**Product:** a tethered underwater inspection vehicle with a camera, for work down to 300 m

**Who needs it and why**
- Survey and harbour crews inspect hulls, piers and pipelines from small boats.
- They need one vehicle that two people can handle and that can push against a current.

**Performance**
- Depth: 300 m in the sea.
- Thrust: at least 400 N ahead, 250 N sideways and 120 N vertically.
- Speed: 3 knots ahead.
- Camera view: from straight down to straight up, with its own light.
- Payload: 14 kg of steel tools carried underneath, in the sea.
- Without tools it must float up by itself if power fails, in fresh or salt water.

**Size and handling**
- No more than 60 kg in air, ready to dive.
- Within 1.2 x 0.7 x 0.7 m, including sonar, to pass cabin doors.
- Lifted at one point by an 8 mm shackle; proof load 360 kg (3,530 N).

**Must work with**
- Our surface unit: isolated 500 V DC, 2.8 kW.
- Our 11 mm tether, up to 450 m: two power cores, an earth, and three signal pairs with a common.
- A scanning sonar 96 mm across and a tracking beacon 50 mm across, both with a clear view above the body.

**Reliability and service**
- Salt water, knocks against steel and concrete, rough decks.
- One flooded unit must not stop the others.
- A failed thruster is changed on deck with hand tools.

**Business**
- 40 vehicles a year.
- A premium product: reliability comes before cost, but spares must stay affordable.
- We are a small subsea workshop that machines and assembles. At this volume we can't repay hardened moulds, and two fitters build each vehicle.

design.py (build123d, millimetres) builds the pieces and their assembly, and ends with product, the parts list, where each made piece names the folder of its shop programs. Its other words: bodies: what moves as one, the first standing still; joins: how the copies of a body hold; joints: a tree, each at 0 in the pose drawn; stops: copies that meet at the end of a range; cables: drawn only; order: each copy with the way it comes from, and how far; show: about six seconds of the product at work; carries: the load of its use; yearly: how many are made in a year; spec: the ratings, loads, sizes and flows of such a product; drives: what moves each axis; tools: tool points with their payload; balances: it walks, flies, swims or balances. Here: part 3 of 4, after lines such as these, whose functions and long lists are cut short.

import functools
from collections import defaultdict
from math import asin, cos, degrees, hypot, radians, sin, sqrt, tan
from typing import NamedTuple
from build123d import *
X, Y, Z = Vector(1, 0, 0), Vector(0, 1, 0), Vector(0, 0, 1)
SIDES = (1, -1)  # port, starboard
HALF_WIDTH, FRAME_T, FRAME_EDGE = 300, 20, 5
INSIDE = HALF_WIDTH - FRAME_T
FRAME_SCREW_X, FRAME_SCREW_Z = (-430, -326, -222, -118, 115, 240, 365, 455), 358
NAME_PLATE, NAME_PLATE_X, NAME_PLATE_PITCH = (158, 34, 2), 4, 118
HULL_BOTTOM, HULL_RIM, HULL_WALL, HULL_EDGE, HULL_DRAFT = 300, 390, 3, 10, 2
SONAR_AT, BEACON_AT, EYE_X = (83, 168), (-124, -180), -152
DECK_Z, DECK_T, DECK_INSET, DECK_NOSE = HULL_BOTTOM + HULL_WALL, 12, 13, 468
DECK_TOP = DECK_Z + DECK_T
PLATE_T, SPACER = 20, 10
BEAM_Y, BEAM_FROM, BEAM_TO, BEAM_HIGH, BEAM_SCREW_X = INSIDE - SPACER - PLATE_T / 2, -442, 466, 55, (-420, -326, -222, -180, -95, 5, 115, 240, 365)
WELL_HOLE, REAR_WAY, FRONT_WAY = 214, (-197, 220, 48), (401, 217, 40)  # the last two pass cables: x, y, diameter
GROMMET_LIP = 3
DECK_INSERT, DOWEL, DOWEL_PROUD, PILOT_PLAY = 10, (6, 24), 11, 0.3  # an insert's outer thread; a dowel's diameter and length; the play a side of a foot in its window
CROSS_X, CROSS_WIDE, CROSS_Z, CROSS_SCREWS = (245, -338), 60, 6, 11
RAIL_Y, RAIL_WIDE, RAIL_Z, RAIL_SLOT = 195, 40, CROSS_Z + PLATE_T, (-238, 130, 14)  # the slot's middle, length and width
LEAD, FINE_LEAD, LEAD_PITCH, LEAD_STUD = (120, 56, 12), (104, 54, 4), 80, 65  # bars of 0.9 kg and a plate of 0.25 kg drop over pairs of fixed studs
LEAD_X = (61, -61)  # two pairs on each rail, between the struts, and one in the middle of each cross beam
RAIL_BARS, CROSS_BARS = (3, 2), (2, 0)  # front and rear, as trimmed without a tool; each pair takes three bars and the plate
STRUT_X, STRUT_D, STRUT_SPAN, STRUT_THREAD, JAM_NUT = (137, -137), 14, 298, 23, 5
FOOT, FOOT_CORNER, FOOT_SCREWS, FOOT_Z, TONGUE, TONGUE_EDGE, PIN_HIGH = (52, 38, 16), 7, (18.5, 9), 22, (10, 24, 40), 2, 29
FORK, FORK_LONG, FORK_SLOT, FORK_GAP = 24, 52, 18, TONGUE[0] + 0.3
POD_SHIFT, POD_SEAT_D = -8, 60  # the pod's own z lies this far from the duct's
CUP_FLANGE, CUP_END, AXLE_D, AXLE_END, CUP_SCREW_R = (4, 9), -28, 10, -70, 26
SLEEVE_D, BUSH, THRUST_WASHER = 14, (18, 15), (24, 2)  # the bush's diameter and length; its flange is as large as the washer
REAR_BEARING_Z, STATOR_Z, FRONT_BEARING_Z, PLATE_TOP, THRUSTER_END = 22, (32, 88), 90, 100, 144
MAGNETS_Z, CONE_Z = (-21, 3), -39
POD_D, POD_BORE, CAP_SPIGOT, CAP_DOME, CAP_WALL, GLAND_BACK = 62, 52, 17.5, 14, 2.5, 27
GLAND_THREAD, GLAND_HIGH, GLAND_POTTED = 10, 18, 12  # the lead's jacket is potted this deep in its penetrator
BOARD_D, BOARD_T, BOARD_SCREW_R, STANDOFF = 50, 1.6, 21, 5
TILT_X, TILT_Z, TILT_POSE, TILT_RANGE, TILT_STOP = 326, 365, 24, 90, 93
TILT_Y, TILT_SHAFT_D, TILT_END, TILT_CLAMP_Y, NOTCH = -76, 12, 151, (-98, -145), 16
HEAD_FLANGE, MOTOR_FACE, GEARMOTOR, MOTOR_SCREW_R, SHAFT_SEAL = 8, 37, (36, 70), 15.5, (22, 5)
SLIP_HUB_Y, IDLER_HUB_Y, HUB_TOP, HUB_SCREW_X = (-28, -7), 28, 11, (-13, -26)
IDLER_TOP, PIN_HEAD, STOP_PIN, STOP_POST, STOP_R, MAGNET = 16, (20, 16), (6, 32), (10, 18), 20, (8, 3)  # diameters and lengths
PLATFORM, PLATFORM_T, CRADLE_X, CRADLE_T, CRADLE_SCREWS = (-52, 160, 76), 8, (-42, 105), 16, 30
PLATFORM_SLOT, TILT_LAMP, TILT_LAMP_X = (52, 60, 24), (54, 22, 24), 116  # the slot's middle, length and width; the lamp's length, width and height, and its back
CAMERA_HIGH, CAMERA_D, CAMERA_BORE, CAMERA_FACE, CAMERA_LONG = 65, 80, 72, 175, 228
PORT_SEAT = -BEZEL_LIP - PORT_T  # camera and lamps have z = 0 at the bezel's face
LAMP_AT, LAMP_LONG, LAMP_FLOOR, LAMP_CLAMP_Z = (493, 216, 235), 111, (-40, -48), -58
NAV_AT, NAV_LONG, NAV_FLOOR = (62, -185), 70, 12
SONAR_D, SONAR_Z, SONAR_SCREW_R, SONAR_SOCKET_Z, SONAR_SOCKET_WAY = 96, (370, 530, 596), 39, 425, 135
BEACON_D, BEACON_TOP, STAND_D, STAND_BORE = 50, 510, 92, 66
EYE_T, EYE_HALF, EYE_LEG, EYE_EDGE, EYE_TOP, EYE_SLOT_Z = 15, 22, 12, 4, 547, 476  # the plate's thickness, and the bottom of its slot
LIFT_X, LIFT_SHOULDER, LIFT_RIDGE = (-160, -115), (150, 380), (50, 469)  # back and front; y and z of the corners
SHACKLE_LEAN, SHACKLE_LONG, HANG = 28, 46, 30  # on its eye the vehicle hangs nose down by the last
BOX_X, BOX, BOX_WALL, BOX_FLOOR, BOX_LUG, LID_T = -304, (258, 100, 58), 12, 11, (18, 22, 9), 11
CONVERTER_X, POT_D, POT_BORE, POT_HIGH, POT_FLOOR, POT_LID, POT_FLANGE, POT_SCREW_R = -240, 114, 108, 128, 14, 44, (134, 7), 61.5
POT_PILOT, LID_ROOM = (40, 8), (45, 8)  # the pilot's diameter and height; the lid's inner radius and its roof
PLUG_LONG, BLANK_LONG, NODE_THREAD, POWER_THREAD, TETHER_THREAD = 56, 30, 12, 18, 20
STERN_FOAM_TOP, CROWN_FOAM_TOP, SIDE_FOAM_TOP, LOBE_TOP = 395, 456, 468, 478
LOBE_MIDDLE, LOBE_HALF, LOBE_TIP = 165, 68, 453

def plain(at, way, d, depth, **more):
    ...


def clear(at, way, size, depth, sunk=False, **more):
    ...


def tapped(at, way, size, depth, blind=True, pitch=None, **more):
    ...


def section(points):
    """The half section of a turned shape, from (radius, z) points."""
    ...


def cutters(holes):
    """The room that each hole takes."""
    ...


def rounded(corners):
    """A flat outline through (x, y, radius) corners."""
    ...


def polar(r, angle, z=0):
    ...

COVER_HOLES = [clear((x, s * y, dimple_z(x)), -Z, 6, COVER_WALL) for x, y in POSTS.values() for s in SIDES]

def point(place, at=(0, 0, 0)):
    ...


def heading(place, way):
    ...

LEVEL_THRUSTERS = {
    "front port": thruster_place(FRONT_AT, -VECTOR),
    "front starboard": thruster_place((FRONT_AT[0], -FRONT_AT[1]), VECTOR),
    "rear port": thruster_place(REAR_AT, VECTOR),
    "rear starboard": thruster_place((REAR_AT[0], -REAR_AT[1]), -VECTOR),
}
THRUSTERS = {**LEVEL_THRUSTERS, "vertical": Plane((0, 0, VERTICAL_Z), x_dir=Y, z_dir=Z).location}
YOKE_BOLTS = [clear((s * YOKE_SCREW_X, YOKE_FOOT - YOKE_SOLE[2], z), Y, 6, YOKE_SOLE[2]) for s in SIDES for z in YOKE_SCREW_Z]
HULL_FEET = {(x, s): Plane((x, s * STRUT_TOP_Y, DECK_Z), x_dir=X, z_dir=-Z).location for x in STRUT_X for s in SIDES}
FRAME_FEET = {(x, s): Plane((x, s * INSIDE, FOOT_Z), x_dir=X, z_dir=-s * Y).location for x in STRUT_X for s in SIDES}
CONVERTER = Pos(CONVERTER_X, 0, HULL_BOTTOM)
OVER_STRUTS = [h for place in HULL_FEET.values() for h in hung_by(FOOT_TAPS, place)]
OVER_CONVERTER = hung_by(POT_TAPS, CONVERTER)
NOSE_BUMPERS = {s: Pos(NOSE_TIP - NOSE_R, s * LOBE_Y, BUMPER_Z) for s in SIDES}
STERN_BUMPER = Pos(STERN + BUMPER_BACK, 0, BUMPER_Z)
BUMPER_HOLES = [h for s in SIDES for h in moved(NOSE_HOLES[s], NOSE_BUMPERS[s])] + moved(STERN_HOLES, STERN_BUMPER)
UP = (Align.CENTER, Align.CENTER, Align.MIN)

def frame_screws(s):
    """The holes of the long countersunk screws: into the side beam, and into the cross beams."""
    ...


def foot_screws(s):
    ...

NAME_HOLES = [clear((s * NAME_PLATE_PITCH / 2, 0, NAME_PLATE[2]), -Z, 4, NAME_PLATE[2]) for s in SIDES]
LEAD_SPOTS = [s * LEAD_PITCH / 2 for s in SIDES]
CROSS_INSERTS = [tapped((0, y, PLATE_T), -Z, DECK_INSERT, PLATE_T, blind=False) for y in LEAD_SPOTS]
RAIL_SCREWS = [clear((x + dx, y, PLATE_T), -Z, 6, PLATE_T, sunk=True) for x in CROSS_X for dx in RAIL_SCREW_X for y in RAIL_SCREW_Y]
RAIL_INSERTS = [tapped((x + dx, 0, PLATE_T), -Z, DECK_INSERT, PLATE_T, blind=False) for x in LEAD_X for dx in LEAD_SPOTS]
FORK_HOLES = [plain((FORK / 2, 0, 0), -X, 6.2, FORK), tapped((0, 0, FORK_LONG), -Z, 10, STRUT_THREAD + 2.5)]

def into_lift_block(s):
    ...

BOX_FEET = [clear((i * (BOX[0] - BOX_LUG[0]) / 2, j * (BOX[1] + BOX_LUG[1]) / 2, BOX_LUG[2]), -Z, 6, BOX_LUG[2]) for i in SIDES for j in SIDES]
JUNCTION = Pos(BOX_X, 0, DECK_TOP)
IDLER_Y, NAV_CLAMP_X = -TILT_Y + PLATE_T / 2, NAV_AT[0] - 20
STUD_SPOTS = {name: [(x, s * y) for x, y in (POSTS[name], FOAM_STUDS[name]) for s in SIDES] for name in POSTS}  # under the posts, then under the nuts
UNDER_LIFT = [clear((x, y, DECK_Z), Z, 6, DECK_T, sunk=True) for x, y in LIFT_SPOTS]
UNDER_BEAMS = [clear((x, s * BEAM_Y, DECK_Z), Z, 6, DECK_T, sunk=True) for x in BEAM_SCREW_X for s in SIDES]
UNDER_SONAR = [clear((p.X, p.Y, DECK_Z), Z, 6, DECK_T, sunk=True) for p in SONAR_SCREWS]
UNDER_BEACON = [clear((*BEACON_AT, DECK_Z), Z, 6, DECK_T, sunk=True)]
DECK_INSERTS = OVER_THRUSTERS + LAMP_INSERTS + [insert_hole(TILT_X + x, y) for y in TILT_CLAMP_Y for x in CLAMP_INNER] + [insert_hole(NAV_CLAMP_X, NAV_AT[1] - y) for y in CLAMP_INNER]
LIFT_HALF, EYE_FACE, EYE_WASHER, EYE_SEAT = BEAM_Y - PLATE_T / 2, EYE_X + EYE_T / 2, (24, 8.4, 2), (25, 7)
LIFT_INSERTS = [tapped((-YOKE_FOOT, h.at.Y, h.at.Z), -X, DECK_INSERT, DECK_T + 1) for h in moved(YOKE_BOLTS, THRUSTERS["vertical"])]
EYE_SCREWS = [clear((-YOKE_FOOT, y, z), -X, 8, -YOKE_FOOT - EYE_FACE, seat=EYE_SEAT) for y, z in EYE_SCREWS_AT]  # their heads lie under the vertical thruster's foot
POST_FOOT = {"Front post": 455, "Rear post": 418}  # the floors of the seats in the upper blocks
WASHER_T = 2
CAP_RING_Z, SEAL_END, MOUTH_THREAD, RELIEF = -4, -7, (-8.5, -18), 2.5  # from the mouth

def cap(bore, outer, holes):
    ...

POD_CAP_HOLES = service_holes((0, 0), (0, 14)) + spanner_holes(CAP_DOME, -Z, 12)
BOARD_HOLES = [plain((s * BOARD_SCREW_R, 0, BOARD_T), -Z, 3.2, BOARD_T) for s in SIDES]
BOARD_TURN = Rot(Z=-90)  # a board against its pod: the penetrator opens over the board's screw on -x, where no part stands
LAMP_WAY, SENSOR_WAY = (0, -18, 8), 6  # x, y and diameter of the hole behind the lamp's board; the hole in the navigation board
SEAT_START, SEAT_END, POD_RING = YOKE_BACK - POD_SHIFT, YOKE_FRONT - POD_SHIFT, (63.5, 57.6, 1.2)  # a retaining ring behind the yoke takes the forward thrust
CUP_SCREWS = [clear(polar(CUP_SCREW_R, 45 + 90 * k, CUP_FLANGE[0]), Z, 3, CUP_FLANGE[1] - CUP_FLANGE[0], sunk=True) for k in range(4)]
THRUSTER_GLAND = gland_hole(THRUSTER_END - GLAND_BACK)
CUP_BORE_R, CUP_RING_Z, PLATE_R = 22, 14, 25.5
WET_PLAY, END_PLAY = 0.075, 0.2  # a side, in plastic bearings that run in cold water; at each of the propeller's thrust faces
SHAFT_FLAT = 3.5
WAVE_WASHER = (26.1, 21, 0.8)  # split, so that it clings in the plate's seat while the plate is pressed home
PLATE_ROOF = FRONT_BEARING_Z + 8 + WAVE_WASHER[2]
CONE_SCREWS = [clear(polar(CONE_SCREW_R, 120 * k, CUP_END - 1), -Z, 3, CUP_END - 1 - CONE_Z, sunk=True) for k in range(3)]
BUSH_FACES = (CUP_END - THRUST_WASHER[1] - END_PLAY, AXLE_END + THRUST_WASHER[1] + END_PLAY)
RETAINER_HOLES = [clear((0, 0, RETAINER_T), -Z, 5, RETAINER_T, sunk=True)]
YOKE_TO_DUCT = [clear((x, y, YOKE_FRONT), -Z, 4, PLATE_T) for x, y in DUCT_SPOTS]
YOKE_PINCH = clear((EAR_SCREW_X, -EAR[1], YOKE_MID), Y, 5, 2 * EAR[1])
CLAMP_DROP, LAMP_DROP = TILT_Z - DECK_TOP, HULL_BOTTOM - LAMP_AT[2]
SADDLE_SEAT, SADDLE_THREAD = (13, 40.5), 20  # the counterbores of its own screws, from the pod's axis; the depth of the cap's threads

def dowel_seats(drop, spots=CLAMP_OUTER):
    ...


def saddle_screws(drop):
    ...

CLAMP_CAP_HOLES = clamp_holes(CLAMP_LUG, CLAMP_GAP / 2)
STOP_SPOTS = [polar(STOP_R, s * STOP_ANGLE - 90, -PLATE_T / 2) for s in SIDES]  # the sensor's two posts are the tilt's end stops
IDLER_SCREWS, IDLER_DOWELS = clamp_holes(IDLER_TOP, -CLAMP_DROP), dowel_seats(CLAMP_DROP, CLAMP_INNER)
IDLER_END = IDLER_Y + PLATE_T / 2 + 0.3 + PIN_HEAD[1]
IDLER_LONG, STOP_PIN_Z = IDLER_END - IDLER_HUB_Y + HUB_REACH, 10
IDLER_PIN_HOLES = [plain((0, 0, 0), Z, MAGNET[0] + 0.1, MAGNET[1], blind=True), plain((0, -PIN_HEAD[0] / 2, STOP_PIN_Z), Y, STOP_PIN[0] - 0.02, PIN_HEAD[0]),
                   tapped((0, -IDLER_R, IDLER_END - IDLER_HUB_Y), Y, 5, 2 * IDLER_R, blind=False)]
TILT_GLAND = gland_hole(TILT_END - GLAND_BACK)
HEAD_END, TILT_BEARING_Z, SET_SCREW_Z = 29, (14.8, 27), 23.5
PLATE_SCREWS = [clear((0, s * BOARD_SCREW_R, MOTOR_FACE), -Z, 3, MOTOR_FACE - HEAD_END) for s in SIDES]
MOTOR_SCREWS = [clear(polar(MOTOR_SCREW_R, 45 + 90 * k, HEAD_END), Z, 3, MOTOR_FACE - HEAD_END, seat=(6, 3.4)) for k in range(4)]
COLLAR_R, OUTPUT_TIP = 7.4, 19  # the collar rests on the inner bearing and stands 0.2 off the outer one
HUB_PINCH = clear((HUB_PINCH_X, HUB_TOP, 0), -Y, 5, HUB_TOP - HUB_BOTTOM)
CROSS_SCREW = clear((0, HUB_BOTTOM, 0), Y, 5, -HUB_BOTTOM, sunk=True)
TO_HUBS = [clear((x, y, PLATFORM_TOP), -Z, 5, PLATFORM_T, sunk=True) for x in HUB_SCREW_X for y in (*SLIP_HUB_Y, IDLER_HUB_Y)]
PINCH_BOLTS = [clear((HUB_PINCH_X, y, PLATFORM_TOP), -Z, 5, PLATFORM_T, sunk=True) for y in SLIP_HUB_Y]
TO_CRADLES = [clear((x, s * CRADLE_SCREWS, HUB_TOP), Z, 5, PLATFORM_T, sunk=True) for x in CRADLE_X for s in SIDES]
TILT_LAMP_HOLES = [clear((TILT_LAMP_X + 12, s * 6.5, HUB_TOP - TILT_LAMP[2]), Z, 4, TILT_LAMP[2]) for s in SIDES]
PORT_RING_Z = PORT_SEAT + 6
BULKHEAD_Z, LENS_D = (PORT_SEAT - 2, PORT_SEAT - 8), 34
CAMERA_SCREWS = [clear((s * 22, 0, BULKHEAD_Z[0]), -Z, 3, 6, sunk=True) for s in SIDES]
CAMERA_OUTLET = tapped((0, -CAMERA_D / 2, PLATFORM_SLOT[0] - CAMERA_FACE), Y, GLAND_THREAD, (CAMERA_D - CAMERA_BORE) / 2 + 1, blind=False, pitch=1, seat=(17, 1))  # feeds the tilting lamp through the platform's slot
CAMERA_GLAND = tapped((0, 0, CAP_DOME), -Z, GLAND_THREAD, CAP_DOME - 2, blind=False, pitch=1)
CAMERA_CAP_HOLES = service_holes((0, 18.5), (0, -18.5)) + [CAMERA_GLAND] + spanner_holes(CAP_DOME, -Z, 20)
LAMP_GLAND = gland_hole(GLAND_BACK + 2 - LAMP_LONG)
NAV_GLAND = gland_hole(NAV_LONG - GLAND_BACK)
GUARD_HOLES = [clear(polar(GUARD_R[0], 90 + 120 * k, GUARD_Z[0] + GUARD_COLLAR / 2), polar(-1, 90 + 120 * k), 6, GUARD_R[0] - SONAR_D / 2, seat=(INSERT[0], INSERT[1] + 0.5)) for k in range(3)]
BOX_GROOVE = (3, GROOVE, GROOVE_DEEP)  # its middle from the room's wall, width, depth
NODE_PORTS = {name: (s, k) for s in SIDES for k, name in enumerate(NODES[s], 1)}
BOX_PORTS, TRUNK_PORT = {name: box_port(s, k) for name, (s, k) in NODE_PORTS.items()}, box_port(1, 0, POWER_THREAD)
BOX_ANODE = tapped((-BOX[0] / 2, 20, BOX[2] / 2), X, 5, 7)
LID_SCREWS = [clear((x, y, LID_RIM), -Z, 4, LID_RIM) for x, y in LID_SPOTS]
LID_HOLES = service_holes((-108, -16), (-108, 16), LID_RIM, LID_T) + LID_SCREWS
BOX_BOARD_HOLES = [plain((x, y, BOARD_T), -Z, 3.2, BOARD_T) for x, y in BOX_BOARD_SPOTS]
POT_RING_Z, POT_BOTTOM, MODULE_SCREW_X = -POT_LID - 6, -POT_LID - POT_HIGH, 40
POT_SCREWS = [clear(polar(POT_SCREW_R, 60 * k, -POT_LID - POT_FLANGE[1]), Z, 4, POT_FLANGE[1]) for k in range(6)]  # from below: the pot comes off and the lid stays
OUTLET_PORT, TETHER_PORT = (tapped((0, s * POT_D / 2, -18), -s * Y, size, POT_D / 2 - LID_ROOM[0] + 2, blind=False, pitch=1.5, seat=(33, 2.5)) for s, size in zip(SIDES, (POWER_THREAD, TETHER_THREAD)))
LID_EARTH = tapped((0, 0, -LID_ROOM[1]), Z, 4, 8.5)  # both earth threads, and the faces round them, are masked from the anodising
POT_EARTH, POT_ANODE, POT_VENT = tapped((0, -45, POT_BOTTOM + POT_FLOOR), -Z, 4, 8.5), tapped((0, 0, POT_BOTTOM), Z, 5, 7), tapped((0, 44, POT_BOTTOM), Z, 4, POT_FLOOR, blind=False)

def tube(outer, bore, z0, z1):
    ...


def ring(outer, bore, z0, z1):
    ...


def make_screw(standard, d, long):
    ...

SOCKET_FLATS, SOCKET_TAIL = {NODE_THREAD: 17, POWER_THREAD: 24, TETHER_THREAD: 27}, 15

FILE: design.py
def make_socket(size=NODE_THREAD):
    """The tether's is larger than any other and of the other sex: pins on a nose, so that the live cable has none."""
    k, sleeve = size / NODE_THREAD, size / 2 + 1
    face, key_z = ([(5 * k - 0.1, 18), (5 * k - 0.1, 27), (0, 27)], 22) if size == TETHER_THREAD else ([(5 * k, 18), (5 * k, 8), (0, 8)], 13)
    with BuildPart() as socket:
        with BuildSketch():
            RegularPolygon(SOCKET_FLATS[size] / 2, 6, major_radius=False)
        extrude(amount=6)
        revolve(section([(0, -SOCKET_TAIL), (size / 2, -SOCKET_TAIL), (size / 2, 3), (sleeve, 3), (sleeve, 18), *face]), Axis.Z)
        with Locations((0, 5 * k, key_z)):  # key
            Box(2, 2, 10)
    return socket.part


def make_plug(size=NODE_THREAD, long=PLUG_LONG):
    k, sleeve = size / NODE_THREAD, size / 2 + 1
    face, key_z = ([(0, 28), (5 * k, 28), (5 * k, 18)], 23) if size == TETHER_THREAD else ([(0, 9), (5 * k - 0.1, 9), (5 * k - 0.1, 18)], 13)
    boot = [(7.5 * k, BLANK_LONG)] + [(6 * k, long)] * (long > BLANK_LONG)
    with BuildPart() as plug:
        revolve(section([*face, (sleeve, 18), (sleeve, 6.5), (9 * k, 6.5), (9 * k, BLANK_LONG - 2), *boot, (0, long)]), Axis.Z)
        with Locations((0, 5 * k, key_z)):  # keyway
            Box(2.2, 2.4, 10, mode=Mode.SUBTRACT)
    return plug.part


def make_bush():
    """Its thrust face lies at z = 0. Four flutes along the bore and across that face flush it with water."""
    (d, long), (flange, thick), bore = BUSH, THRUST_WASHER, SLEEVE_D / 2 + WET_PLAY
    with BuildPart() as bush:
        revolve(section([(bore, 0), (flange / 2, 0), (flange / 2, -thick), (d / 2, -thick), (d / 2, 0.5 - long), (d / 2 - 0.5, -long), (bore, -long)]), Axis.Z)
        with PolarLocations(bore, 4):
            Box(2, 2, 2 * long, mode=Mode.SUBTRACT)
            Box(flange, 2, thick, mode=Mode.SUBTRACT)
    return bush.part


def make_shaft_seal():
    (d, wide), r = SHAFT_SEAL, TILT_SHAFT_D / 2
    with BuildPart() as seal:
        revolve(section([(r + 0.8, 0), (d / 2, 0), (d / 2, wide), (r + 0.2, wide), (r + 0.2, wide / 2), (r - 0.25, wide / 4)]), Axis.Z)
    return seal.part


SENSOR_FACE, SENSOR_EARS, SENSOR = -PLATE_T / 2 - STOP_POST[1], 4, (26, 12)
SENSOR_HOLES = [clear((p.X, p.Y, SENSOR_FACE - SENSOR_EARS), Z, 5, SENSOR_EARS) for p in STOP_SPOTS]


def make_tilt_sensor():
    with BuildPart() as sensor:
        with BuildSketch(Plane.XY.offset(SENSOR_FACE)):
            with Locations((0, STOP_SPOTS[0].Y)):
                SlotCenterToCenter(2 * abs(STOP_SPOTS[0].X), 12)
        extrude(amount=-SENSOR_EARS)
        revolve(tube(SENSOR[0], 0, SENSOR_FACE - SENSOR[1], SENSOR_FACE), Axis.Z)
        add(list(cutters(SENSOR_HOLES)), mode=Mode.SUBTRACT)
    return sensor.part


def make_retaining_ring():
    with BuildPart() as clip:
        revolve(tube(*POD_RING[:2], 0, POD_RING[2]), Axis.Z, 350)
    return clip.part


YOKE_BOLT = (25, 14, 1.6)  # its length, and its washer's diameter and thickness


def make_yoke_screw():
    long, across, thick = YOKE_BOLT
    with BuildPart() as screw:
        add(Pos(Z=thick) * make_screw("ISO4762", 6, long))
        Cylinder(across / 2, thick, align=UP)
    return screw.part


def make_dowel(d, long):
    with BuildPart() as pin:
        Cylinder(d / 2, long, align=UP)
        chamfer(pin.edges().filter_by(GeomType.CIRCLE), d / 10)
    return pin.part


def make_grommet(hole):
    r, lip = hole / 2, GROMMET_LIP
    points = [(r - lip + 1.5, -2), (r + lip, -2), (r + lip, 0), (r, 0), (r, HULL_WALL), (r + lip, HULL_WALL), (r + lip, HULL_WALL + 2), (r - lip + 1.5, HULL_WALL + 2), (r - lip, HULL_WALL), (r - lip, 0)]
    with BuildPart() as grommet:
        revolve(section(points), Axis.Z)
    return grommet.part


GEARBOX_TAPS = [tapped((h.at.X, h.at.Y, MOTOR_FACE), Z, 3, 7, blind=False) for h in MOTOR_SCREWS]


def make_gearmotor():
    with BuildPart() as case:
        revolve(tube(GEARMOTOR[0], 0, MOTOR_FACE, MOTOR_FACE + GEARMOTOR[1]), Axis.Z)
        revolve(tube(21.96, 0, MOTOR_FACE - 2, MOTOR_FACE), Axis.Z)
        revolve(tube(8.06, 0, MOTOR_FACE - 2, MOTOR_FACE + 12), Axis.Z, mode=Mode.SUBTRACT)
        add(list(cutters(GEARBOX_TAPS)), mode=Mode.SUBTRACT)
    return case.part


def make_gearmotor_output():
    with BuildPart() as output:
        revolve(tube(7.98, 0, OUTPUT_TIP, MOTOR_FACE + 12), Axis.Z)
        with Locations((0, SHAFT_FLAT, OUTPUT_TIP)):
            Box(8, 2, 12, align=(Align.CENTER, Align.MIN, Align.MIN), mode=Mode.SUBTRACT)
    return output.part


MODULE_TAPS = [tapped((h.at.X, 0, BULKHEAD_Z[1]), -Z, 3, 8, blind=False) for h in CAMERA_SCREWS]
CAMERA_MODULE_LONG = 72


def make_camera_module():
    with BuildPart() as module:
        with BuildSketch(Plane.XY.offset(BULKHEAD_Z[1])):
            RectangleRounded(52, 36, 4)
        extrude(amount=-CAMERA_MODULE_LONG)
        revolve(section([(0, BULKHEAD_Z[1]), (16, BULKHEAD_Z[1]), (16, PORT_SEAT - 1), (12, PORT_SEAT - 1), (11, PORT_SEAT - 3), (0, PORT_SEAT - 1.5)]), Axis.Z)
        add(list(cutters(MODULE_TAPS)), mode=Mode.SUBTRACT)
    return module.part


def band_outline(grow):
    half, r = PLATFORM[2] / 2, CAMERA_D / 2
    with BuildSketch() as plan:
        with BuildLine():
            Polyline((-r - grow, CAMERA_HIGH), (-half - grow, HUB_TOP - grow), (half + grow, HUB_TOP - grow), (r + grow, CAMERA_HIGH))
            ThreePointArc((r + grow, CAMERA_HIGH), (0, CAMERA_HIGH + r + grow), (-r - grow, CAMERA_HIGH))
        make_face()
    return plan.face()


def make_band_clamp():
    top = CAMERA_HIGH + CAMERA_D / 2
    with BuildPart() as band:
        extrude(band_outline(0.8), 6, both=True)
        with Locations((0, top + 4.5, 0)):
            Box(18, 9, 12)
            Cylinder(3.8, 30, rotation=(0, 90, 0))
        extrude(band_outline(0.02), 7, both=True, mode=Mode.SUBTRACT)
    return band.part


def make_tilt_lamp():
    """Potted solid, with a shallow window in its front."""
    with BuildPart() as lamp:
        with Locations((TILT_LAMP_X, 0, HUB_TOP)):
            Box(*TILT_LAMP, align=(Align.MIN, Align.CENTER, Align.MAX))
        fillet(lamp.edges().filter_by(Axis.X), 1)
        with Locations((TILT_LAMP_X + TILT_LAMP[0], 0, HUB_TOP - TILT_LAMP[2] / 2)):
            Box(2, 16, 18, mode=Mode.SUBTRACT)
        add(list(cutters(TILT_LAMP_HOLES)), mode=Mode.SUBTRACT)
    return lamp.part


PAD_T = 0.5


def make_thermal_pad():
    with BuildPart() as pad:
        Cylinder(BOARD_D / 2, PAD_T, align=UP)
        add(list(cutters(BOARD_HOLES + [plain((*LAMP_WAY[:2], PAD_T), -Z, LAMP_WAY[2], PAD_T)])), mode=Mode.SUBTRACT)
    return pad.part


def make_depth_sensor():
    with BuildPart() as sensor:
        with BuildSketch():
            RegularPolygon(8.5, 6, major_radius=False)
        extrude(amount=9)
        revolve(tube(10, 0, -NAV_FLOOR, 0), Axis.Z)
        revolve(tube(5, 0, 3, 9), Axis.Z, mode=Mode.SUBTRACT)
    return sensor.part


SONAR_PORT = tapped(polar(SONAR_D / 2, SONAR_SOCKET_WAY, SONAR_SOCKET_Z), polar(-1, SONAR_SOCKET_WAY), NODE_THREAD, 17, blind=False, pitch=1.5, seat=(21, 1.2))
SONAR_TAPS = [tapped(polar(SONAR_SCREW_R, 120 * k, SONAR_Z[0]), Z, 6, 16, blind=False) for k in range(3)] + [SONAR_PORT]


def make_sonar():
    with BuildPart() as sonar:
        revolve(tube(SONAR_D, 0, *SONAR_Z[:2]), Axis.Z)
        add(list(cutters(SONAR_TAPS)), mode=Mode.SUBTRACT)
    return sonar.part


def make_sonar_head():
    with BuildPart() as head:
        revolve(Plane.XZ * rounded([(0, SONAR_Z[1], 0), (SONAR_D / 2, SONAR_Z[1], 0), (SONAR_D / 2, SONAR_Z[2], 8), (0, SONAR_Z[2], 0)]), Axis.Z)
    return head.part


BEACON_TAPS = [tapped((0, 0, LIFT_SHOULDER[1]), Z, 6, 17, blind=False)]


def make_beacon():
    with BuildPart() as beacon:
        revolve(Plane.XZ * rounded([(0, LIFT_SHOULDER[1], 0), (BEACON_D / 2, LIFT_SHOULDER[1], 0), (BEACON_D / 2, BEACON_TOP, 2), (0, BEACON_TOP, 0)]), Axis.Z)
        add(list(cutters(BEACON_TAPS + [plain((8, -13, BEACON_TOP), -Z, 4, 3)])), mode=Mode.SUBTRACT)
    return beacon.part


MODULE_FEET = [clear((s * MODULE_SCREW_X, 0, 4), -Z, 4, 4) for s in SIDES]
MODULE_HIGH = 92
LINK, LINK_AT = (13, 26, 8), Pos(14, 0, -LID_ROOM[1]) * Rot(X=180)  # a mated pair of plugs on the lid's roof


def make_converter_module():
    with BuildPart() as module:
        Box(2 * MODULE_SCREW_X + 10, 36, 4, align=UP)
        Box(62, 76, MODULE_HIGH, align=UP)
        add(list(cutters(MODULE_FEET)), mode=Mode.SUBTRACT)
    return module.part


def make_data_link():
    with BuildPart() as link:
        Box(*LINK, align=UP)
        chamfer(link.edges().filter_by(Axis.Y).group_by(Axis.Z)[-1], 1)
    return link.part


def make_weight(size):
    with BuildPart() as weight:
        Box(*size, align=UP)
        chamfer(weight.faces().sort_by(Axis.Z)[-1].edges(), 2)
        add(list(cutters(plain((x, 0, 0), Z, 7, size[2]) for x in LEAD_SPOTS)), mode=Mode.SUBTRACT)
    return weight.part


SHACKLE_R, SHACKLE_BOW = 12, 8  # to the middle of its bow, and the bow's thickness


def make_shackle():
    with BuildPart() as bow:
        with BuildLine(Plane.XZ):
            Line((-SHACKLE_R, SHACKLE_LONG - 6), (-SHACKLE_R, 0))
            ThreePointArc((-SHACKLE_R, 0), (0, -SHACKLE_R), (SHACKLE_R, 0))
            Line((SHACKLE_R, 0), (SHACKLE_R, SHACKLE_LONG - 6))
        with BuildSketch(Plane((-SHACKLE_R, 0, SHACKLE_LONG - 6))):
            Circle(SHACKLE_BOW / 2 - 0.1)
        sweep()
        with Locations(*[(s * SHACKLE_R, 0, SHACKLE_LONG) for s in SIDES]):
            Cylinder(7.5, 8, rotation=(0, 90, 0))
            Cylinder(4, 8, rotation=(0, 90, 0), mode=Mode.SUBTRACT)
    return bow.part


def make_shackle_pin():
    with BuildPart() as pin:
        revolve(section([(0, -2 * SHACKLE_R - 8), (4, -2 * SHACKLE_R - 8), (4, 0), (6.5, 0), (6.5, 3), (0, 3)]), Axis.Z)
        with Locations((0, 0, 7.5)):
            Cylinder(6, 3.5, rotation=(90, 0, 0))
            Cylinder(2, 3.5, rotation=(90, 0, 0), mode=Mode.SUBTRACT)
    return pin.part


# ---------------------------------------------------------------- where each copy stands, in the order of assembly

PLACES, BODIES, JOINS, FASTENERS = defaultdict(list), defaultdict(list, frame=["Hull-1"]), [], {}
KINDS = {"ISO4762": "Cap screw", "ISO10642": "Countersunk screw", "ISO7380": "Button screw", "ISO4026": "Set screw"}
HERE = Location()


def listed(vector):
    return [round(v, 4) for v in vector]


class Stage:
    """What is built aside as one group, in a frame of its own. A way is where a copy comes from."""

    def __init__(self, name, frame=HERE, body=None):
        self.name, self.frame, self.body, self.steps = name, frame, body, []

    def copy(self, piece, at=HERE, body=None):
        PLACES[piece].append(self.frame * at)
        name = f"{piece}-{len(PLACES[piece])}"
        if body or self.body:
            BODIES[body or self.body].append(name)
        return name

    def step(self, names, way=None, travel=0, **more):
        self.steps.append({"put": names, **({"from": listed(heading(self.frame, way)), "travel": travel} if way is not None else {}), **more})
        return names

    def put(self, piece, at=HERE, way=None, travel=0, body=None, **more):
        return self.step([self.copy(piece, at, body)], way, travel, **more)[0]

    def row(self, piece, places, travel):
        """Like copies that each come in along their own z."""
        sets = defaultdict(list)
        for at in places:
            sets[tuple(listed(heading(at, Z)))].append(self.copy(piece, at))
        return [name for way, names in sets.items() for name in self.step(names, way, travel)]

    def screws(self, standard, d, long, holes, at=HERE, travel=0):
        piece = f"{KINDS[standard]} M{d}x{long}"
        FASTENERS[piece] = (standard, d, long)
        return self.row(piece, [at * h.mouth for h in holes], travel or long + 2)

    def bearing(self, size, z, way, travel, shaft):
        """It is pressed on its shaft by the inner ring; the outer ring then slides into its seat."""
        rings = self.step([self.copy(f"Bearing {size} outer ring", Pos(Z=z), "frame"), self.copy(f"Bearing {size} inner ring", Pos(Z=z))], way, travel)
        JOINS.append([rings[1], shaft, "press"])

    def take(self, group, way, travel):
        self.steps.append({"group": group.name, "steps": group.steps})
        self.step(["@" + group.name], way, travel)

    def aside(self, name, at=HERE, body=None):
        return Stage(f"{self.name} {name}", self.frame * at, body or self.body)

    def closure(self, piece, ring, z, at=HERE):
        """A plug with its O-ring."""
        group = self.aside(piece.lower(), at)
        group.put(piece)
        group.put(ring, Pos(Z=z), in_place="opened")  # O-rings are stretched over into their grooves
        return group

    def anode(self, hole, at=HERE):
        piece, size, standard = ("Button anode", BUTTON_ANODE, "ISO7380") if hole.d == 4 else ("Anode", ANODE, "ISO4762")
        self.row(piece, [at * hole.mouth], 5)
        self.screws(standard, hole.d, 12, [hole._replace(at=hole.at - hole.way * size[1])], at)

    def protect(self, anode, vent, at=HERE):
        """A housing that has held its vacuum gets its vent screw and its anode."""
        self.row("Vent screw", [at * vent.mouth], 10)
        self.anode(anode, at)

    def close(self, at, way):
        self.take(self.closure("Pod cap", "O-ring 52x2", CAP_RING_Z, at), way, CAP_SPIGOT + 5)
        self.protect(*POD_CAP_HOLES[:2], at)

    def board(self, piece, at, standoff="Standoff", long=STANDOFF, holes=BOARD_HOLES, travel=56):
        self.row(standoff, [at * Pos(h.at.X, h.at.Y) for h in holes], travel)
        self.put(piece, at * Pos(Z=long), Z, travel)
        self.screws("ISO7380", 3, 5, holes, at * Pos(Z=long))

    def gland(self, hole, at=HERE):
        """Its wires go through with their contacts crimped on, and get their plug's shell inside."""
        self.row("Penetrator", [at * hole.mouth], 10)

    def glaze(self):
        self.take(self.closure("Port window", "O-ring 62x2", PORT_RING_Z), Z, 20)
        self.put("Bezel", HERE, Z, 30)

    def dowelled(self, piece, seats, at):
        """A block with its two dowels pressed in."""
        group = self.aside(f"{piece.lower()} {len(PLACES[piece]) + 1}", at)
        block = group.put(piece)
        JOINS.extend([pin, block, "press"] for pin in group.row("Dowel", [h.mouth * Pos(Z=DOWEL_PROUD - DOWEL[1]) for h in seats], DOWEL[1]))
        return group

    def saddle(self, piece, drop, at, long):
        self.take(self.dowelled(piece, dowel_seats(drop), at), heading(at, Y), 100)
        self.row("Washer M6", [at * h.mouth for h in saddle_screws(drop)], SADDLE_SEAT[1])
        self.screws("ISO4762", 6, long, [h._replace(at=h.at - h.way * WASHER_M6[2]) for h in saddle_screws(drop)], at, SADDLE_SEAT[1] + long)

    def clamp(self, pod, at):
        cap = self.put("Clamp cap", at, heading(at, Y), 40)
        self.screws("ISO4762", 6, 40, CLAMP_CAP_HOLES, at)  # to 1 N m, with a locking patch: 19 MPa under the head
        JOINS.append([cap, pod, "clamp"])

    def earth(self, hole, travel):
        self.row("Earth tag", [hole.mouth], travel)
        self.screws("ISO4762", 4, 8, [hole._replace(at=hole.at - hole.way * EARTH_TAG[2])], travel=travel)


FLIP = Rot(X=180)
MOTORS = {}
WASHER_M6 = (12, 6.4, 1.6)
ANODE, BUTTON_ANODE, LAMP_DRIVER, DISC_SPRINGS, EARTH_TAG = (36, 6), (18, 6), (44, 16), (15, 5.2, 1.9), (8, 4.3, 0.8)
SLEEVE_Z = (AXLE_END + THRUST_WASHER[1], CUP_END - THRUST_WASHER[1])


def behind(hole, gap=0):
    """Where a nut stands at the far end of a hole."""
    return Plane(hole.at + hole.way * (hole.depth + gap), z_dir=hole.way).location


def last(piece):
    return f"{piece}-{len(PLACES[piece])}"


def pod_place(name):
    return THRUSTERS[name] * Pos(Z=POD_SHIFT) * Rot(Z=48 * (name == "vertical"))  # the vertical one's lead clears the lift block


THRUSTER_BOARD = Pos(Z=PLATE_TOP) * BOARD_TURN


def thruster(name, hand):
    body = name + " propeller"
    unit = Stage(name + " thruster", pod_place(name))
    housing = unit.put("Thruster housing")
    stator = unit.put("Stator", HERE, Z, THRUSTER_END - STATOR_Z[0] + 4)
    spindle = unit.aside("rotor", body=body)
    shaft = spindle.put("Motor shaft")
    rotor = spindle.put("Rotor", HERE, Z, 70)
    spindle.bearing(6000, REAR_BEARING_Z, -Z, 55, shaft)
    spindle.bearing(6000, FRONT_BEARING_Z, Z, 12, shaft)
    unit.take(spindle, Z, THRUSTER_END - MAGNETS_Z[0] + 4)
    shield = unit.aside("bearing plate", BOARD_TURN)
    plate = shield.put("Bearing plate")
    JOINS.append([shield.put("Wave washer", Pos(Z=PLATE_ROOF - WAVE_WASHER[2]), -Z, 10), plate, "press"])
    unit.take(shield, Z, 58)
    inner = unit.put("Inner magnet ring", HERE, -Z, 30, body)
    unit.take(unit.closure("Barrier cup", "O-ring 40x2", CUP_RING_Z), -Z, 45)
    unit.screws("ISO10642", 3, 12, CUP_SCREWS)
    unit.board("Drive board", THRUSTER_BOARD)
    unit.gland(THRUSTER_GLAND)
    unit.close(Pos(Z=THRUSTER_END), Z)
    duct = pod_place(name).inverse() * THRUSTERS[name]
    yoke = unit.put("Thruster yoke", duct, -Z, 200)
    unit.put("Retaining ring", Pos(Z=SEAT_START - POD_RING[2]), in_place="opened")  # spread, and let go into its groove
    unit.screws("ISO4762", 5, 30, [YOKE_PINCH], duct)
    unit.row("Lock nut M5", [duct * behind(YOKE_PINCH)], 10)
    unit.put("Duct", duct, -Z, 130)
    unit.screws("ISO4762", 4, 30, YOKE_TO_DUCT, duct)
    unit.put("Thrust washer", Pos(Z=SLEEVE_Z[1]), -Z, 46)
    unit.put("Axle sleeve", HERE, -Z, 44)
    screw = unit.aside("propeller", body=body)
    cone = screw.put("Propeller cone")
    JOINS.extend([bush, cone, "press"] for bush in screw.row("Propeller bush", [Pos(Z=BUSH_FACES[0]), Pos(Z=BUSH_FACES[1]) * FLIP], BUSH[1] + 4))
    prop = screw.put(hand + " propeller", HERE, Z, 12)
    screw.screws("ISO10642", 3, 20, CONE_SCREWS, travel=54)
    outer = screw.put("Outer magnet ring", HERE, Z, 28)
    unit.take(screw, -Z, 80)
    retainer = Pos(Z=AXLE_END) * FLIP
    unit.put("Thrust washer", Pos(Z=AXLE_END), -Z, 5)
    unit.put("Propeller retainer", retainer, -Z, 5)
    unit.screws("ISO10642", 5, 20, RETAINER_HOLES, retainer)  # with medium threadlocker, like every screw in a thruster's metal but the anode's
    # The magnet rings hold each other across the barrier cup without touching, so rotor and propeller turn as one body
    JOINS.extend([[stator, housing, "glue"], [rotor, shaft, "glue"], [inner, shaft, "glue"], [outer, prop, "glue"], [inner, outer, "magnet"], [plate, housing, "press"], [yoke, housing, "clamp"]])
    MOTORS[name] = [stator, rotor]
    return unit


def mount_thruster(rov, name, hand, way):
    rov.take(thruster(name, hand), way, 220)
    rov.row("Yoke screw", [THRUSTERS[name] * h.mouth for h in YOKE_BOLTS], YOKE_BOLT[0] + 2)


def mount_strut(rov, x, s):
    """Its length is set by its forks and locked by two nuts; then it goes sideways onto both tongues."""
    low, high = point(FRAME_FEET[x, s], Z * PIN_HIGH), point(HULL_FEET[x, s], Z * PIN_HIGH)
    frame = Plane((low + high) / 2, x_dir=(-x, 0, 0), z_dir=high - low).location
    forks = [frame * turn * Pos(Z=-STRUT_SPAN / 2) for turn in (HERE, FLIP)]
    unit = Stage(f"{'front' if x > 0 else 'rear'} {'port' if s > 0 else 'starboard'} strut")
    unit.put("Strut", frame)
    for fork in forks:
        unit.put("Thin nut M10", fork * Pos(Z=FORK_LONG), heading(fork, -Z), STRUT_THREAD + JAM_NUT + 4)
        unit.put("Strut fork", fork, heading(fork, -Z), STRUT_THREAD + 4)
    rov.take(unit, (s * X).cross(high - low).normalized(), 45)
    for fork in forks:
        rov.screws("ISO4762", 6, 35, FORK_HOLES[:1], fork)
        rov.row("Lock nut M6", [fork * behind(FORK_HOLES[0])], 14)


def lamp_place(s):
    return Plane((LAMP_AT[0], s * LAMP_AT[1], LAMP_AT[2]), x_dir=Y, z_dir=X).location


LAMP_CLAMP = Pos(Z=LAMP_CLAMP_Z) * Rot(Z=180)


def lamp(s):
    unit = Stage("port lamp" if s > 0 else "starboard lamp", lamp_place(s))
    body = unit.put("Lamp body")
    unit.put("Thermal pad", Pos(Z=LAMP_FLOOR[0]), Z, 32)
    unit.put("Lamp board", Pos(Z=LAMP_FLOOR[0] + PAD_T), Z, 32)
    unit.screws("ISO7380", 3, 8, BOARD_HOLES, Pos(Z=LAMP_FLOOR[0] + PAD_T))
    unit.put("Lamp reflector", HERE, Z, 28)
    unit.glaze()
    JOINS.append([unit.put("Lamp driver", Pos(Z=LAMP_FLOOR[1]), -Z, 66), body, "glue"])
    unit.gland(LAMP_GLAND)
    unit.close(Pos(Z=-LAMP_LONG) * FLIP, -Z)
    return unit


def across(y):
    """A frame on the tilt axis, its z to starboard and its y up."""
    return Plane((TILT_X, y, TILT_Z), x_dir=X, z_dir=-Y).location


CARRIAGE = Pos(TILT_X, 0, TILT_Z) * Rot(Y=-TILT_POSE)
HUBS = {y: Plane((0, y, 0), x_dir=X, z_dir=-Y).location for y in (*SLIP_HUB_Y, IDLER_HUB_Y)}
CAMERA = Plane((CAMERA_FACE, 0, CAMERA_HIGH), x_dir=Y, z_dir=X).location
CAMERA_CAP = Pos(Z=-CAMERA_LONG) * FLIP
TILT_TUBE = Rot(Z=90)  # its lead leaves aft
CRADLES = [Plane((x, 0, 0), x_dir=Y, z_dir=X).location for x in CRADLE_X]


def camera_carriage():
    carriage = Stage("carriage", CARRIAGE, "camera")
    carriage.put("Camera platform")
    for y, at in HUBS.items():
        carriage.put("Slip hub" if y in SLIP_HUB_Y else "Idler hub", at, -Z, 10)
    carriage.screws("ISO10642", 5, 20, TO_HUBS)
    carriage.screws("ISO10642", 5, 45, PINCH_BOLTS)
    for at in CRADLES:
        carriage.put("Camera cradle", at, Z, 10)
    carriage.screws("ISO10642", 5, 20, TO_CRADLES)
    return carriage


def mount_camera(unit):
    """It covers the heads of the slip hubs' bolts, so it goes on when they are set."""
    carriage = Stage("carriage", CARRIAGE, "camera")
    carriage.steps = unit.steps
    camera = carriage.aside("camera", CAMERA)
    body = camera.put("Camera body")
    camera.put("Camera module", HERE, -Z, CAMERA_LONG)
    camera.screws("ISO10642", 3, 12, CAMERA_SCREWS)
    camera.glaze()
    camera.gland(CAMERA_OUTLET)
    cap = camera.closure("Camera cap", "O-ring 72x2", CAP_RING_Z, CAMERA_CAP)
    cap.gland(CAMERA_GLAND)
    camera.take(cap, -Z, CAP_SPIGOT + 5)  # its slack lead is plugged in first, and twisted back by the cap's six turns
    camera.protect(*CAMERA_CAP_HOLES[:2], CAMERA_CAP)
    carriage.take(camera, Z, 30)
    for at in CRADLES:
        band = carriage.put("Band clamp", at, in_place="opened")
        JOINS.extend([[band, body, "clamp"], [band, "Camera platform-1", "clamp"]])
    carriage.put("Tilt lamp", HERE, -Z, 30)  # on its lead, it has gone through the platform's slot ahead of the camera
    carriage.screws("ISO4762", 4, 30, TILT_LAMP_HOLES)

def tilt_drive():
    drive = Stage("tilt drive", across(TILT_Y))
    head = drive.put("Tilt head")
    motor = drive.aside("motor")
    motor.put("Motor plate")
    motor.step([motor.copy("Gearmotor"), motor.copy("Gearmotor output", HERE, "camera")], Z, 22)
    motor.screws("ISO4762", 3, 10, MOTOR_SCREWS, travel=16)
    spindle = motor.aside("shaft", body="camera")
    shaft = spindle.put("Tilt shaft")
    spindle.bearing(6801, TILT_BEARING_Z[0], -Z, 105, shaft)
    spindle.bearing(6801, TILT_BEARING_Z[1], Z, 8, shaft)
    motor.take(spindle, -Z, 18)
    motor.body = "camera"
    motor.screws("ISO4026", 5, 5, [plain((0, SHAFT_FLAT + 5, SET_SCREW_Z), -Y, 5, 5)])  # on the flat, with threadlocker
    drive.take(motor, Z, 115)
    drive.screws("ISO4762", 3, 16, PLATE_SCREWS)
    for z in (SHAFT_SEAL[1], 0):
        JOINS.append([drive.put("Shaft seal", Pos(Z=z), -Z, 95), head, "press"])
    drive.board("Drive board", Pos(Z=MOTOR_FACE), "Long standoff", GEARMOTOR[1] + STANDOFF, travel=12)
    drive.put("O-ring 52x2", Pos(Z=HEAD_FLANGE - CAP_RING_Z), in_place="opened")
    drive.put("Tilt tube", TILT_TUBE, Z, 122)  # tightened on the head to 25 N m, nearly three times the most that the slip hubs pass
    drive.gland(TILT_GLAND, TILT_TUBE)
    drive.close(Pos(Z=TILT_END), Z)
    return drive


def tilt_unit():
    unit = Stage("tilt unit")
    unit.steps = tilt_drive().steps
    unit.take(camera_carriage(), Y, 50)
    idler = unit.dowelled("Idler block", IDLER_DOWELS, across(IDLER_Y))
    spindle = Stage("idler pin", across(IDLER_END) * Rot(Z=TILT_POSE), "camera")
    pin = spindle.put("Idler pin")
    JOINS.append([spindle.put("Sensor magnet", HERE, -Z, 5), pin, "glue"])
    JOINS.append([spindle.row("Stop pin", [behind(IDLER_PIN_HOLES[1]) * FLIP], PIN_HEAD[0] + 2)[0], pin, "press"])
    idler.take(spindle, -Z, IDLER_LONG)
    idler.row("Stop post", [Pos(p) * FLIP for p in STOP_SPOTS], 5)
    idler.put("Tilt sensor", HERE, -Z, 5)
    idler.screws("ISO4762", 5, 35, SENSOR_HOLES)
    unit.take(idler, Y, 30)
    unit.body = "camera"
    unit.screws("ISO10642", 5, 20, [CROSS_SCREW], CARRIAGE * HUBS[IDLER_HUB_Y])
    unit.row("Disc springs", [CARRIAGE * HUBS[y] * behind(HUB_PINCH) for y in SLIP_HUB_Y], 14)
    unit.row("Lock nut M5", [CARRIAGE * HUBS[y] * behind(HUB_PINCH, DISC_SPRINGS[2]) for y in SLIP_HUB_Y], 14)
    JOINS.extend([f"Slip hub-{k}", "Tilt shaft-1", "clamp"] for k in (1, 2))
    mount_camera(unit)
    return unit


NAV_AXIS = Plane((*NAV_AT, TILT_Z), x_dir=-Y, z_dir=-X).location
NAV, NAV_CLAMP, NAV_BOARD = NAV_AXIS * Rot(Z=-70), NAV_AXIS * Pos(Z=NAV_AT[0] - NAV_CLAMP_X), Pos(Z=NAV_FLOOR) * BOARD_TURN  # its lead leaves outboard, under the foam


def navigation_pod():
    unit = Stage("navigation pod", NAV)
    unit.put("Navigation pod")
    unit.put("Depth sensor", FLIP, -Z, 16)
    unit.board("Navigation board", NAV_BOARD, travel=66)
    unit.gland(NAV_GLAND)
    unit.close(Pos(Z=NAV_LONG), Z)
    return unit


def converter():
    unit = Stage("converter", CONVERTER)
    unit.put("Converter pot")
    floor = Pos(Z=POT_BOTTOM + POT_FLOOR)
    unit.put("Converter module", floor, Z, POT_HIGH)
    unit.screws("ISO4762", 4, 10, MODULE_FEET, floor)  # on thermal paste
    unit.earth(POT_EARTH, POT_HIGH)
    lid = unit.closure("Converter lid", "O-ring 104x2", POT_RING_Z)
    lid.row("Power socket", [OUTLET_PORT.mouth], 18)
    lid.row("Tether socket", [TETHER_PORT.mouth], 18)
    lid.earth(LID_EARTH, 60)
    JOINS.append([lid.put("Data link", LINK_AT, -Z, 60), "Converter lid-1", "glue"])
    unit.take(lid, Z, 15)  # its wires are long enough to be plugged into the module first
    unit.screws("ISO4762", 4, 16, POT_SCREWS)
    unit.protect(POT_ANODE, POT_VENT)
    return unit


def junction_box():
    unit, top = Stage("junction box", JUNCTION), Pos(Z=BOX[2])
    unit.put("Junction box")
    unit.board("Junction board", Pos(Z=BOX_FLOOR), holes=BOX_BOARD_HOLES)
    unit.row("Socket", [h.mouth for h in BOX_PORTS.values()], 18)
    unit.row("Power socket", [TRUNK_PORT.mouth], 18)
    unit.put("Lid seal", top * Pos(Z=1 - BOX_GROOVE[2]), Z, 5)
    unit.put("Junction lid", top, Z, 5)
    unit.screws("ISO4762", 4, 16, LID_SCREWS, top)
    unit.protect(*LID_HOLES[:2], top)
    unit.anode(BOX_ANODE)
    return unit


def deck():
    unit = Stage("deck")
    unit.put("Deck")
    unit.row("Deck insert", [h.mouth for h in DECK_INSERTS], DECK_T + 2)
    unit.row("Strut foot", HULL_FEET.values(), 5)
    unit.screws("ISO10642", 6, 25, OVER_STRUTS)
    unit.row("Side beam", [Pos(Y=s * BEAM_Y) for s in SIDES], 5)
    unit.screws("ISO10642", 6, 35, UNDER_BEAMS)
    eye = Stage("lifting eye")
    eye.put("Lift block")
    eye.row("Deck insert", [h.mouth for h in LIFT_INSERTS], DECK_T + 4)
    eye.put("Lift eye", Pos(X=EYE_X), -X, 25)
    eye.row("Large washer M8", [h.mouth for h in EYE_SCREWS], 10)
    eye.screws("ISO7380", 8, 35, EYE_SCREWS, Pos(X=EYE_WASHER[2]))  # with threadlocker
    unit.take(eye, Z, BEAM_HIGH + 5)
    unit.screws("ISO10642", 6, 40, UNDER_LIFT)
    for s in SIDES:
        unit.screws("ISO7380", 6, 50, into_lift_block(s), Pos(Y=s * BEAM_Y))
    unit.put("Beacon", Pos(BEACON_AT), Z, 5)
    unit.screws("ISO10642", 6, 90, UNDER_BEACON)
    unit.put("Sonar stand", Pos(*SONAR_AT, DECK_TOP), Z, 5)
    sonar = unit.aside("sonar", Pos(SONAR_AT))
    sonar.step([sonar.copy("Sonar"), sonar.copy("Sonar head")])
    sonar.row("Socket", [SONAR_PORT.mouth], 18)  # it comes with the sonar, and stays on it
    unit.take(sonar, Z, 5)
    unit.screws("ISO10642", 6, 80, UNDER_SONAR)
    return unit


def skid():
    unit = Stage("skid")
    rails = [Pos(0, s * RAIL_Y, RAIL_Z) for s in SIDES]
    unit.put("Rail", rails[0])
    for x in CROSS_X:
        unit.put("Cross beam", Pos(x, 0, CROSS_Z), -Z, 5)
    unit.put("Rail", rails[1], Z, 5)
    for rail in rails:
        unit.screws("ISO10642", 6, 35, RAIL_SCREWS, rail)
    for at, holes in [(rail, RAIL_INSERTS) for rail in rails] + [(Pos(x, 0, CROSS_Z), CROSS_INSERTS) for x in CROSS_X]:
        unit.row("Deck insert", [at * h.mouth for h in holes], DECK_T + 2)
        unit.row("Lead stud", [at * h.mouth * Pos(Z=LEAD_STUD - DECK_T) for h in holes], DECK_T + 2)  # set with high-strength threadlocker
    return unit


def trim(rov):
    """The lead goes on last, and comes off from above while the vehicle stands on its frames."""
    stacks = [(Pos(x, s * RAIL_Y, RAIL_Z + PLATE_T), bars) for s in SIDES for x, bars in zip(LEAD_X, RAIL_BARS)]
    stacks += [(Pos(x, 0, RAIL_Z) * Rot(Z=90), bars) for x, bars in zip(CROSS_X, CROSS_BARS)]
    for k, (at, bars) in enumerate(stacks):
        weights = [("Trim weight", LEAD)] * bars + [("Fine weight", FINE_LEAD)] * (k == 0)  # the plate levels the vehicle across
        high = 0
        for piece, size in weights:
            rov.put(piece, at * Pos(Z=high), Z, LEAD_STUD - DECK_T - high + 2)
            high += size[2]
        for piece, z in (("Washer M6", high), ("Lock nut M6", high + WASHER_M6[2])):
            rov.row(piece, [at * Pos(x, 0, z) for x in LEAD_SPOTS], LEAD_STUD - DECK_T - high + 2)


SHACKLE = Pos(EYE_X, 0, EYE_TOP - EYE_LEG / 2) * Rot(Y=SHACKLE_LEAN - 90)
RODS = {"Front stud": 168, "Rear stud": 130}


def vehicle():
    rov = Stage("vehicle")
    rov.put("Hull")
    for name, (x, y, _) in (("Rear grommet", REAR_WAY), ("Front grommet", FRONT_WAY)):
        rov.row(name, [Pos(x, s * y, HULL_BOTTOM) for s in SIDES], 10)
    rov.take(deck(), Z, 135)
    rov.put("Port bumper", NOSE_BUMPERS[1], X, 20)
    rov.put("Starboard bumper", NOSE_BUMPERS[-1], X, 20)
    rov.put("Stern bumper", STERN_BUMPER, -X, 20)
    rov.screws("ISO7380", 5, 20, BUMPER_HOLES)
    rov.row("Lock nut M5", [behind(h, HULL_WALL + 0.04) for h in BUMPER_HOLES], 12)

    # Each unit under the hull is located by a pilot, dowels or its window, and screwed on before the next is offered up
    rov.take(converter(), -Z, 30)
    rov.screws("ISO10642", 6, 30, OVER_CONVERTER)
    rov.row("Power plug", [CONVERTER * OUTLET_PORT.mouth], 24)
    rov.row("Tether plug", [CONVERTER * TETHER_PORT.mouth], 24)
    for s in SIDES:
        rov.saddle("Lamp clamp", LAMP_DROP, lamp_place(s) * LAMP_CLAMP, 40)
        rov.take(lamp(s), -Z, 60)
        rov.clamp(last("Lamp body"), lamp_place(s) * LAMP_CLAMP)
    for name, hand in zip(LEVEL_THRUSTERS, ("Right", "Left", "Left", "Right")):
        mount_thruster(rov, name, hand, -Z)
    mount_thruster(rov, "vertical", "Right", Z)

    for s, frame in zip(SIDES, ("Port frame", "Starboard frame")):
        side = Stage(frame.lower())
        side.put(frame)
        side.row("Strut foot", [FRAME_FEET[x, s] for x in STRUT_X], 5)
        side.screws("ISO10642", 6, 35, foot_screws(s))
        plate = Plane((NAME_PLATE_X, s * HALF_WIDTH, FRAME_SCREW_Z), x_dir=X, z_dir=s * Y).location
        side.row("Name plate", [plate], 5)
        side.screws("ISO7380", 4, 12, NAME_HOLES, plate)
        rov.row("Spacer", [Plane((x, s * (INSIDE - SPACER), FRAME_SCREW_Z), z_dir=s * Y).location for x in FRAME_SCREW_X], SPACER + 2)
        rov.take(side, s * Y, 50)
        rov.screws("ISO10642", 6, 50, frame_screws(s)[:len(FRAME_SCREW_X)])
    for x, s in HULL_FEET:
        mount_strut(rov, x, s)
    rov.take(skid(), -Z, 80)
    rov.screws("ISO10642", 6, 50, [h for s in SIDES for h in frame_screws(s)[len(FRAME_SCREW_X):]])

    for at in (*map(across, TILT_CLAMP_Y), NAV_CLAMP):
        rov.saddle("Pod clamp", CLAMP_DROP, at, 20)
    rov.take(tilt_unit(), Z, 160)
    for y in TILT_CLAMP_Y:
        rov.clamp("Tilt tube-1", across(y))
    rov.screws("ISO4762", 6, 75, IDLER_SCREWS, across(IDLER_Y))
    rov.take(navigation_pod(), Z, 160)
    rov.clamp("Navigation pod-1", NAV_CLAMP)
    rov.take(junction_box(), Z, 160)
    rov.screws("ISO4762", 6, 20, BOX_FEET, JUNCTION)
    for name, port in {**BOX_PORTS, "trunk": TRUNK_PORT}.items():
        rov.row("Power plug" if name == "trunk" else "Blanking plug" if "spare" in name else "Plug", [JUNCTION * port.mouth], 14)

    for spots, (rod, long) in zip(STUD_SPOTS.values(), RODS.items()):
        rov.row(rod, [Pos(x, y, DECK_Z + 1 + long) for x, y in spots], DECK_T + 2)
    rov.put("Hull foam", HERE, Z, 290)
    rov.row("Plug", [Pos(SONAR_AT) * SONAR_PORT.mouth], 14)
    cage = Stage("sonar guard", Pos(SONAR_AT))
    guard = cage.put("Sonar guard")
    JOINS.extend([insert, guard, "press"] for insert in cage.row("Insert", [h.mouth for h in GUARD_HOLES], 12))  # knurled, and melted in
    rov.take(cage, Z, 145)
    rov.screws("ISO4026", 6, 12, [h._replace(at=h.at + h.way * (h.depth - 12), seat=()) for h in GUARD_HOLES], Pos(SONAR_AT), travel=24)
    for s in SIDES:
        rov.put("Stern foam", Pos(Z=DECK_TOP) if s > 0 else Pos(Z=STERN_FOAM_TOP) * FLIP, Z, 130)
        lobe = Stage("port lobe" if s > 0 else "starboard lobe")
        JOINS.append([lobe.put("Nose foam" if s > 0 else "Starboard nose foam"), lobe.put("Lobe foam", Pos(Y=s * LOBE_MIDDLE), Z, 5), "glue"])
        rov.take(lobe, Z, 170)
    for block in ("Crown foam", "Side foam", "Sonar foam"):
        rov.put(block, HERE, Z, 130)
    for name, spots in STUD_SPOTS.items():
        seats = [Pos(x, y, POST_FOOT[name]) for x, y in spots]
        rov.row(name, seats[:2], 40)
        rov.row("Cover washer", seats[2:], 40)
        rov.row("Lock nut M6", [at * Pos(Z=WASHER_T) for at in seats[2:]], 40)

    rov.put("Cover", HERE, Z, 215)
    rov.row("Cover washer", [h.mouth for h in COVER_HOLES], 12)
    rov.screws("ISO7380", 6, 20, COVER_HOLES, Pos(Z=WASHER_T))
    JOINS.append([rov.put("Shackle", SHACKLE, heading(SHACKLE, -Z), SHACKLE_LONG + 20), "Lift eye-1", "linked"])
    rov.row("Shackle pin", [SHACKLE * Plane((SHACKLE_R + 4, 0, SHACKLE_LONG), x_dir=Z, z_dir=X).location], 36)  # then locked with wire through its eye
    trim(rov)
    return rov.steps


ORDER = vehicle()


# ---------------------------------------------------------------- leads

def run(corners, bend, body="frame", place=HERE):
    """The points and directions of a lead that follows these corners and rounds each by bend."""
    spots = [point(place, c) for c in corners]
    ways = [(b - a).normalized() for a, b in zip(spots, spots[1:])]
    out = [(spots[0], ways[0])]
    for p, a, b in zip(spots[1:], ways, ways[1:]):
        back = bend * tan(radians(a.get_angle(b)) / 2)
        out += [(p - a * back, a), (p + b * back, b)]
    out.append((spots[-1], ways[-1]))
    return [[body, listed(p), listed(w)] for (p, w), (q, _) in zip(out, out[1:] + [(out[-1][0] + X * 9, 0)]) if (p - q).length > 2]


LEAD_D, TRUNK_D, TETHER_D, CAMERA_LEAD_D = 7, 14, 11, 6
TRUNK_DIP = 25  # the trunk sags under the hull before it rises, to give both its bends room
LANES = {"tilt": (254, 376), "thruster": (262, 376), "lamp": (270, 376), "pod": (258, 383), "camera": (266, 383)}  # y and z: the leads lie on the side beams, clear of the foam


def potted(place, hole, out=0):
    """Where a lead's jacket ends in its penetrator, or a point further out on its axis."""
    return point(place * hole.mouth, Z * (GLAND_HIGH - GLAND_POTTED + out))


def plug_tip(place, port, out=0):
    return point(place * port.mouth, Z * (PLUG_LONG + out))


def lane(name, s, x):
    return x, s * LANES[name][0], LANES[name][1]


def to_plug(node):
    """The end of a lead: along the row of plugs, and into its own."""
    (s, k), port = NODE_PORTS[node], BOX_PORTS[node]
    turn = plug_tip(JUNCTION, port, 22 + 8 * max(k // 2 - 1, 0))
    return [(-250, turn.Y, turn.Z)] * (k > 2) + [turn, plug_tip(JUNCTION, port)]


def aft(name, node):
    """Along a lane, and in behind the lift block."""
    s = NODE_PORTS[node][0]
    return [lane(name, s, -188), (-222, s * 205, LANES[name][1]), *to_plug(node)]


def lead(corners, d=LEAD_D, finish="black rubber", place=HERE, body="frame"):
    return {"d": d, "finish": finish, "through": run(corners, 3 * d, body, place)}
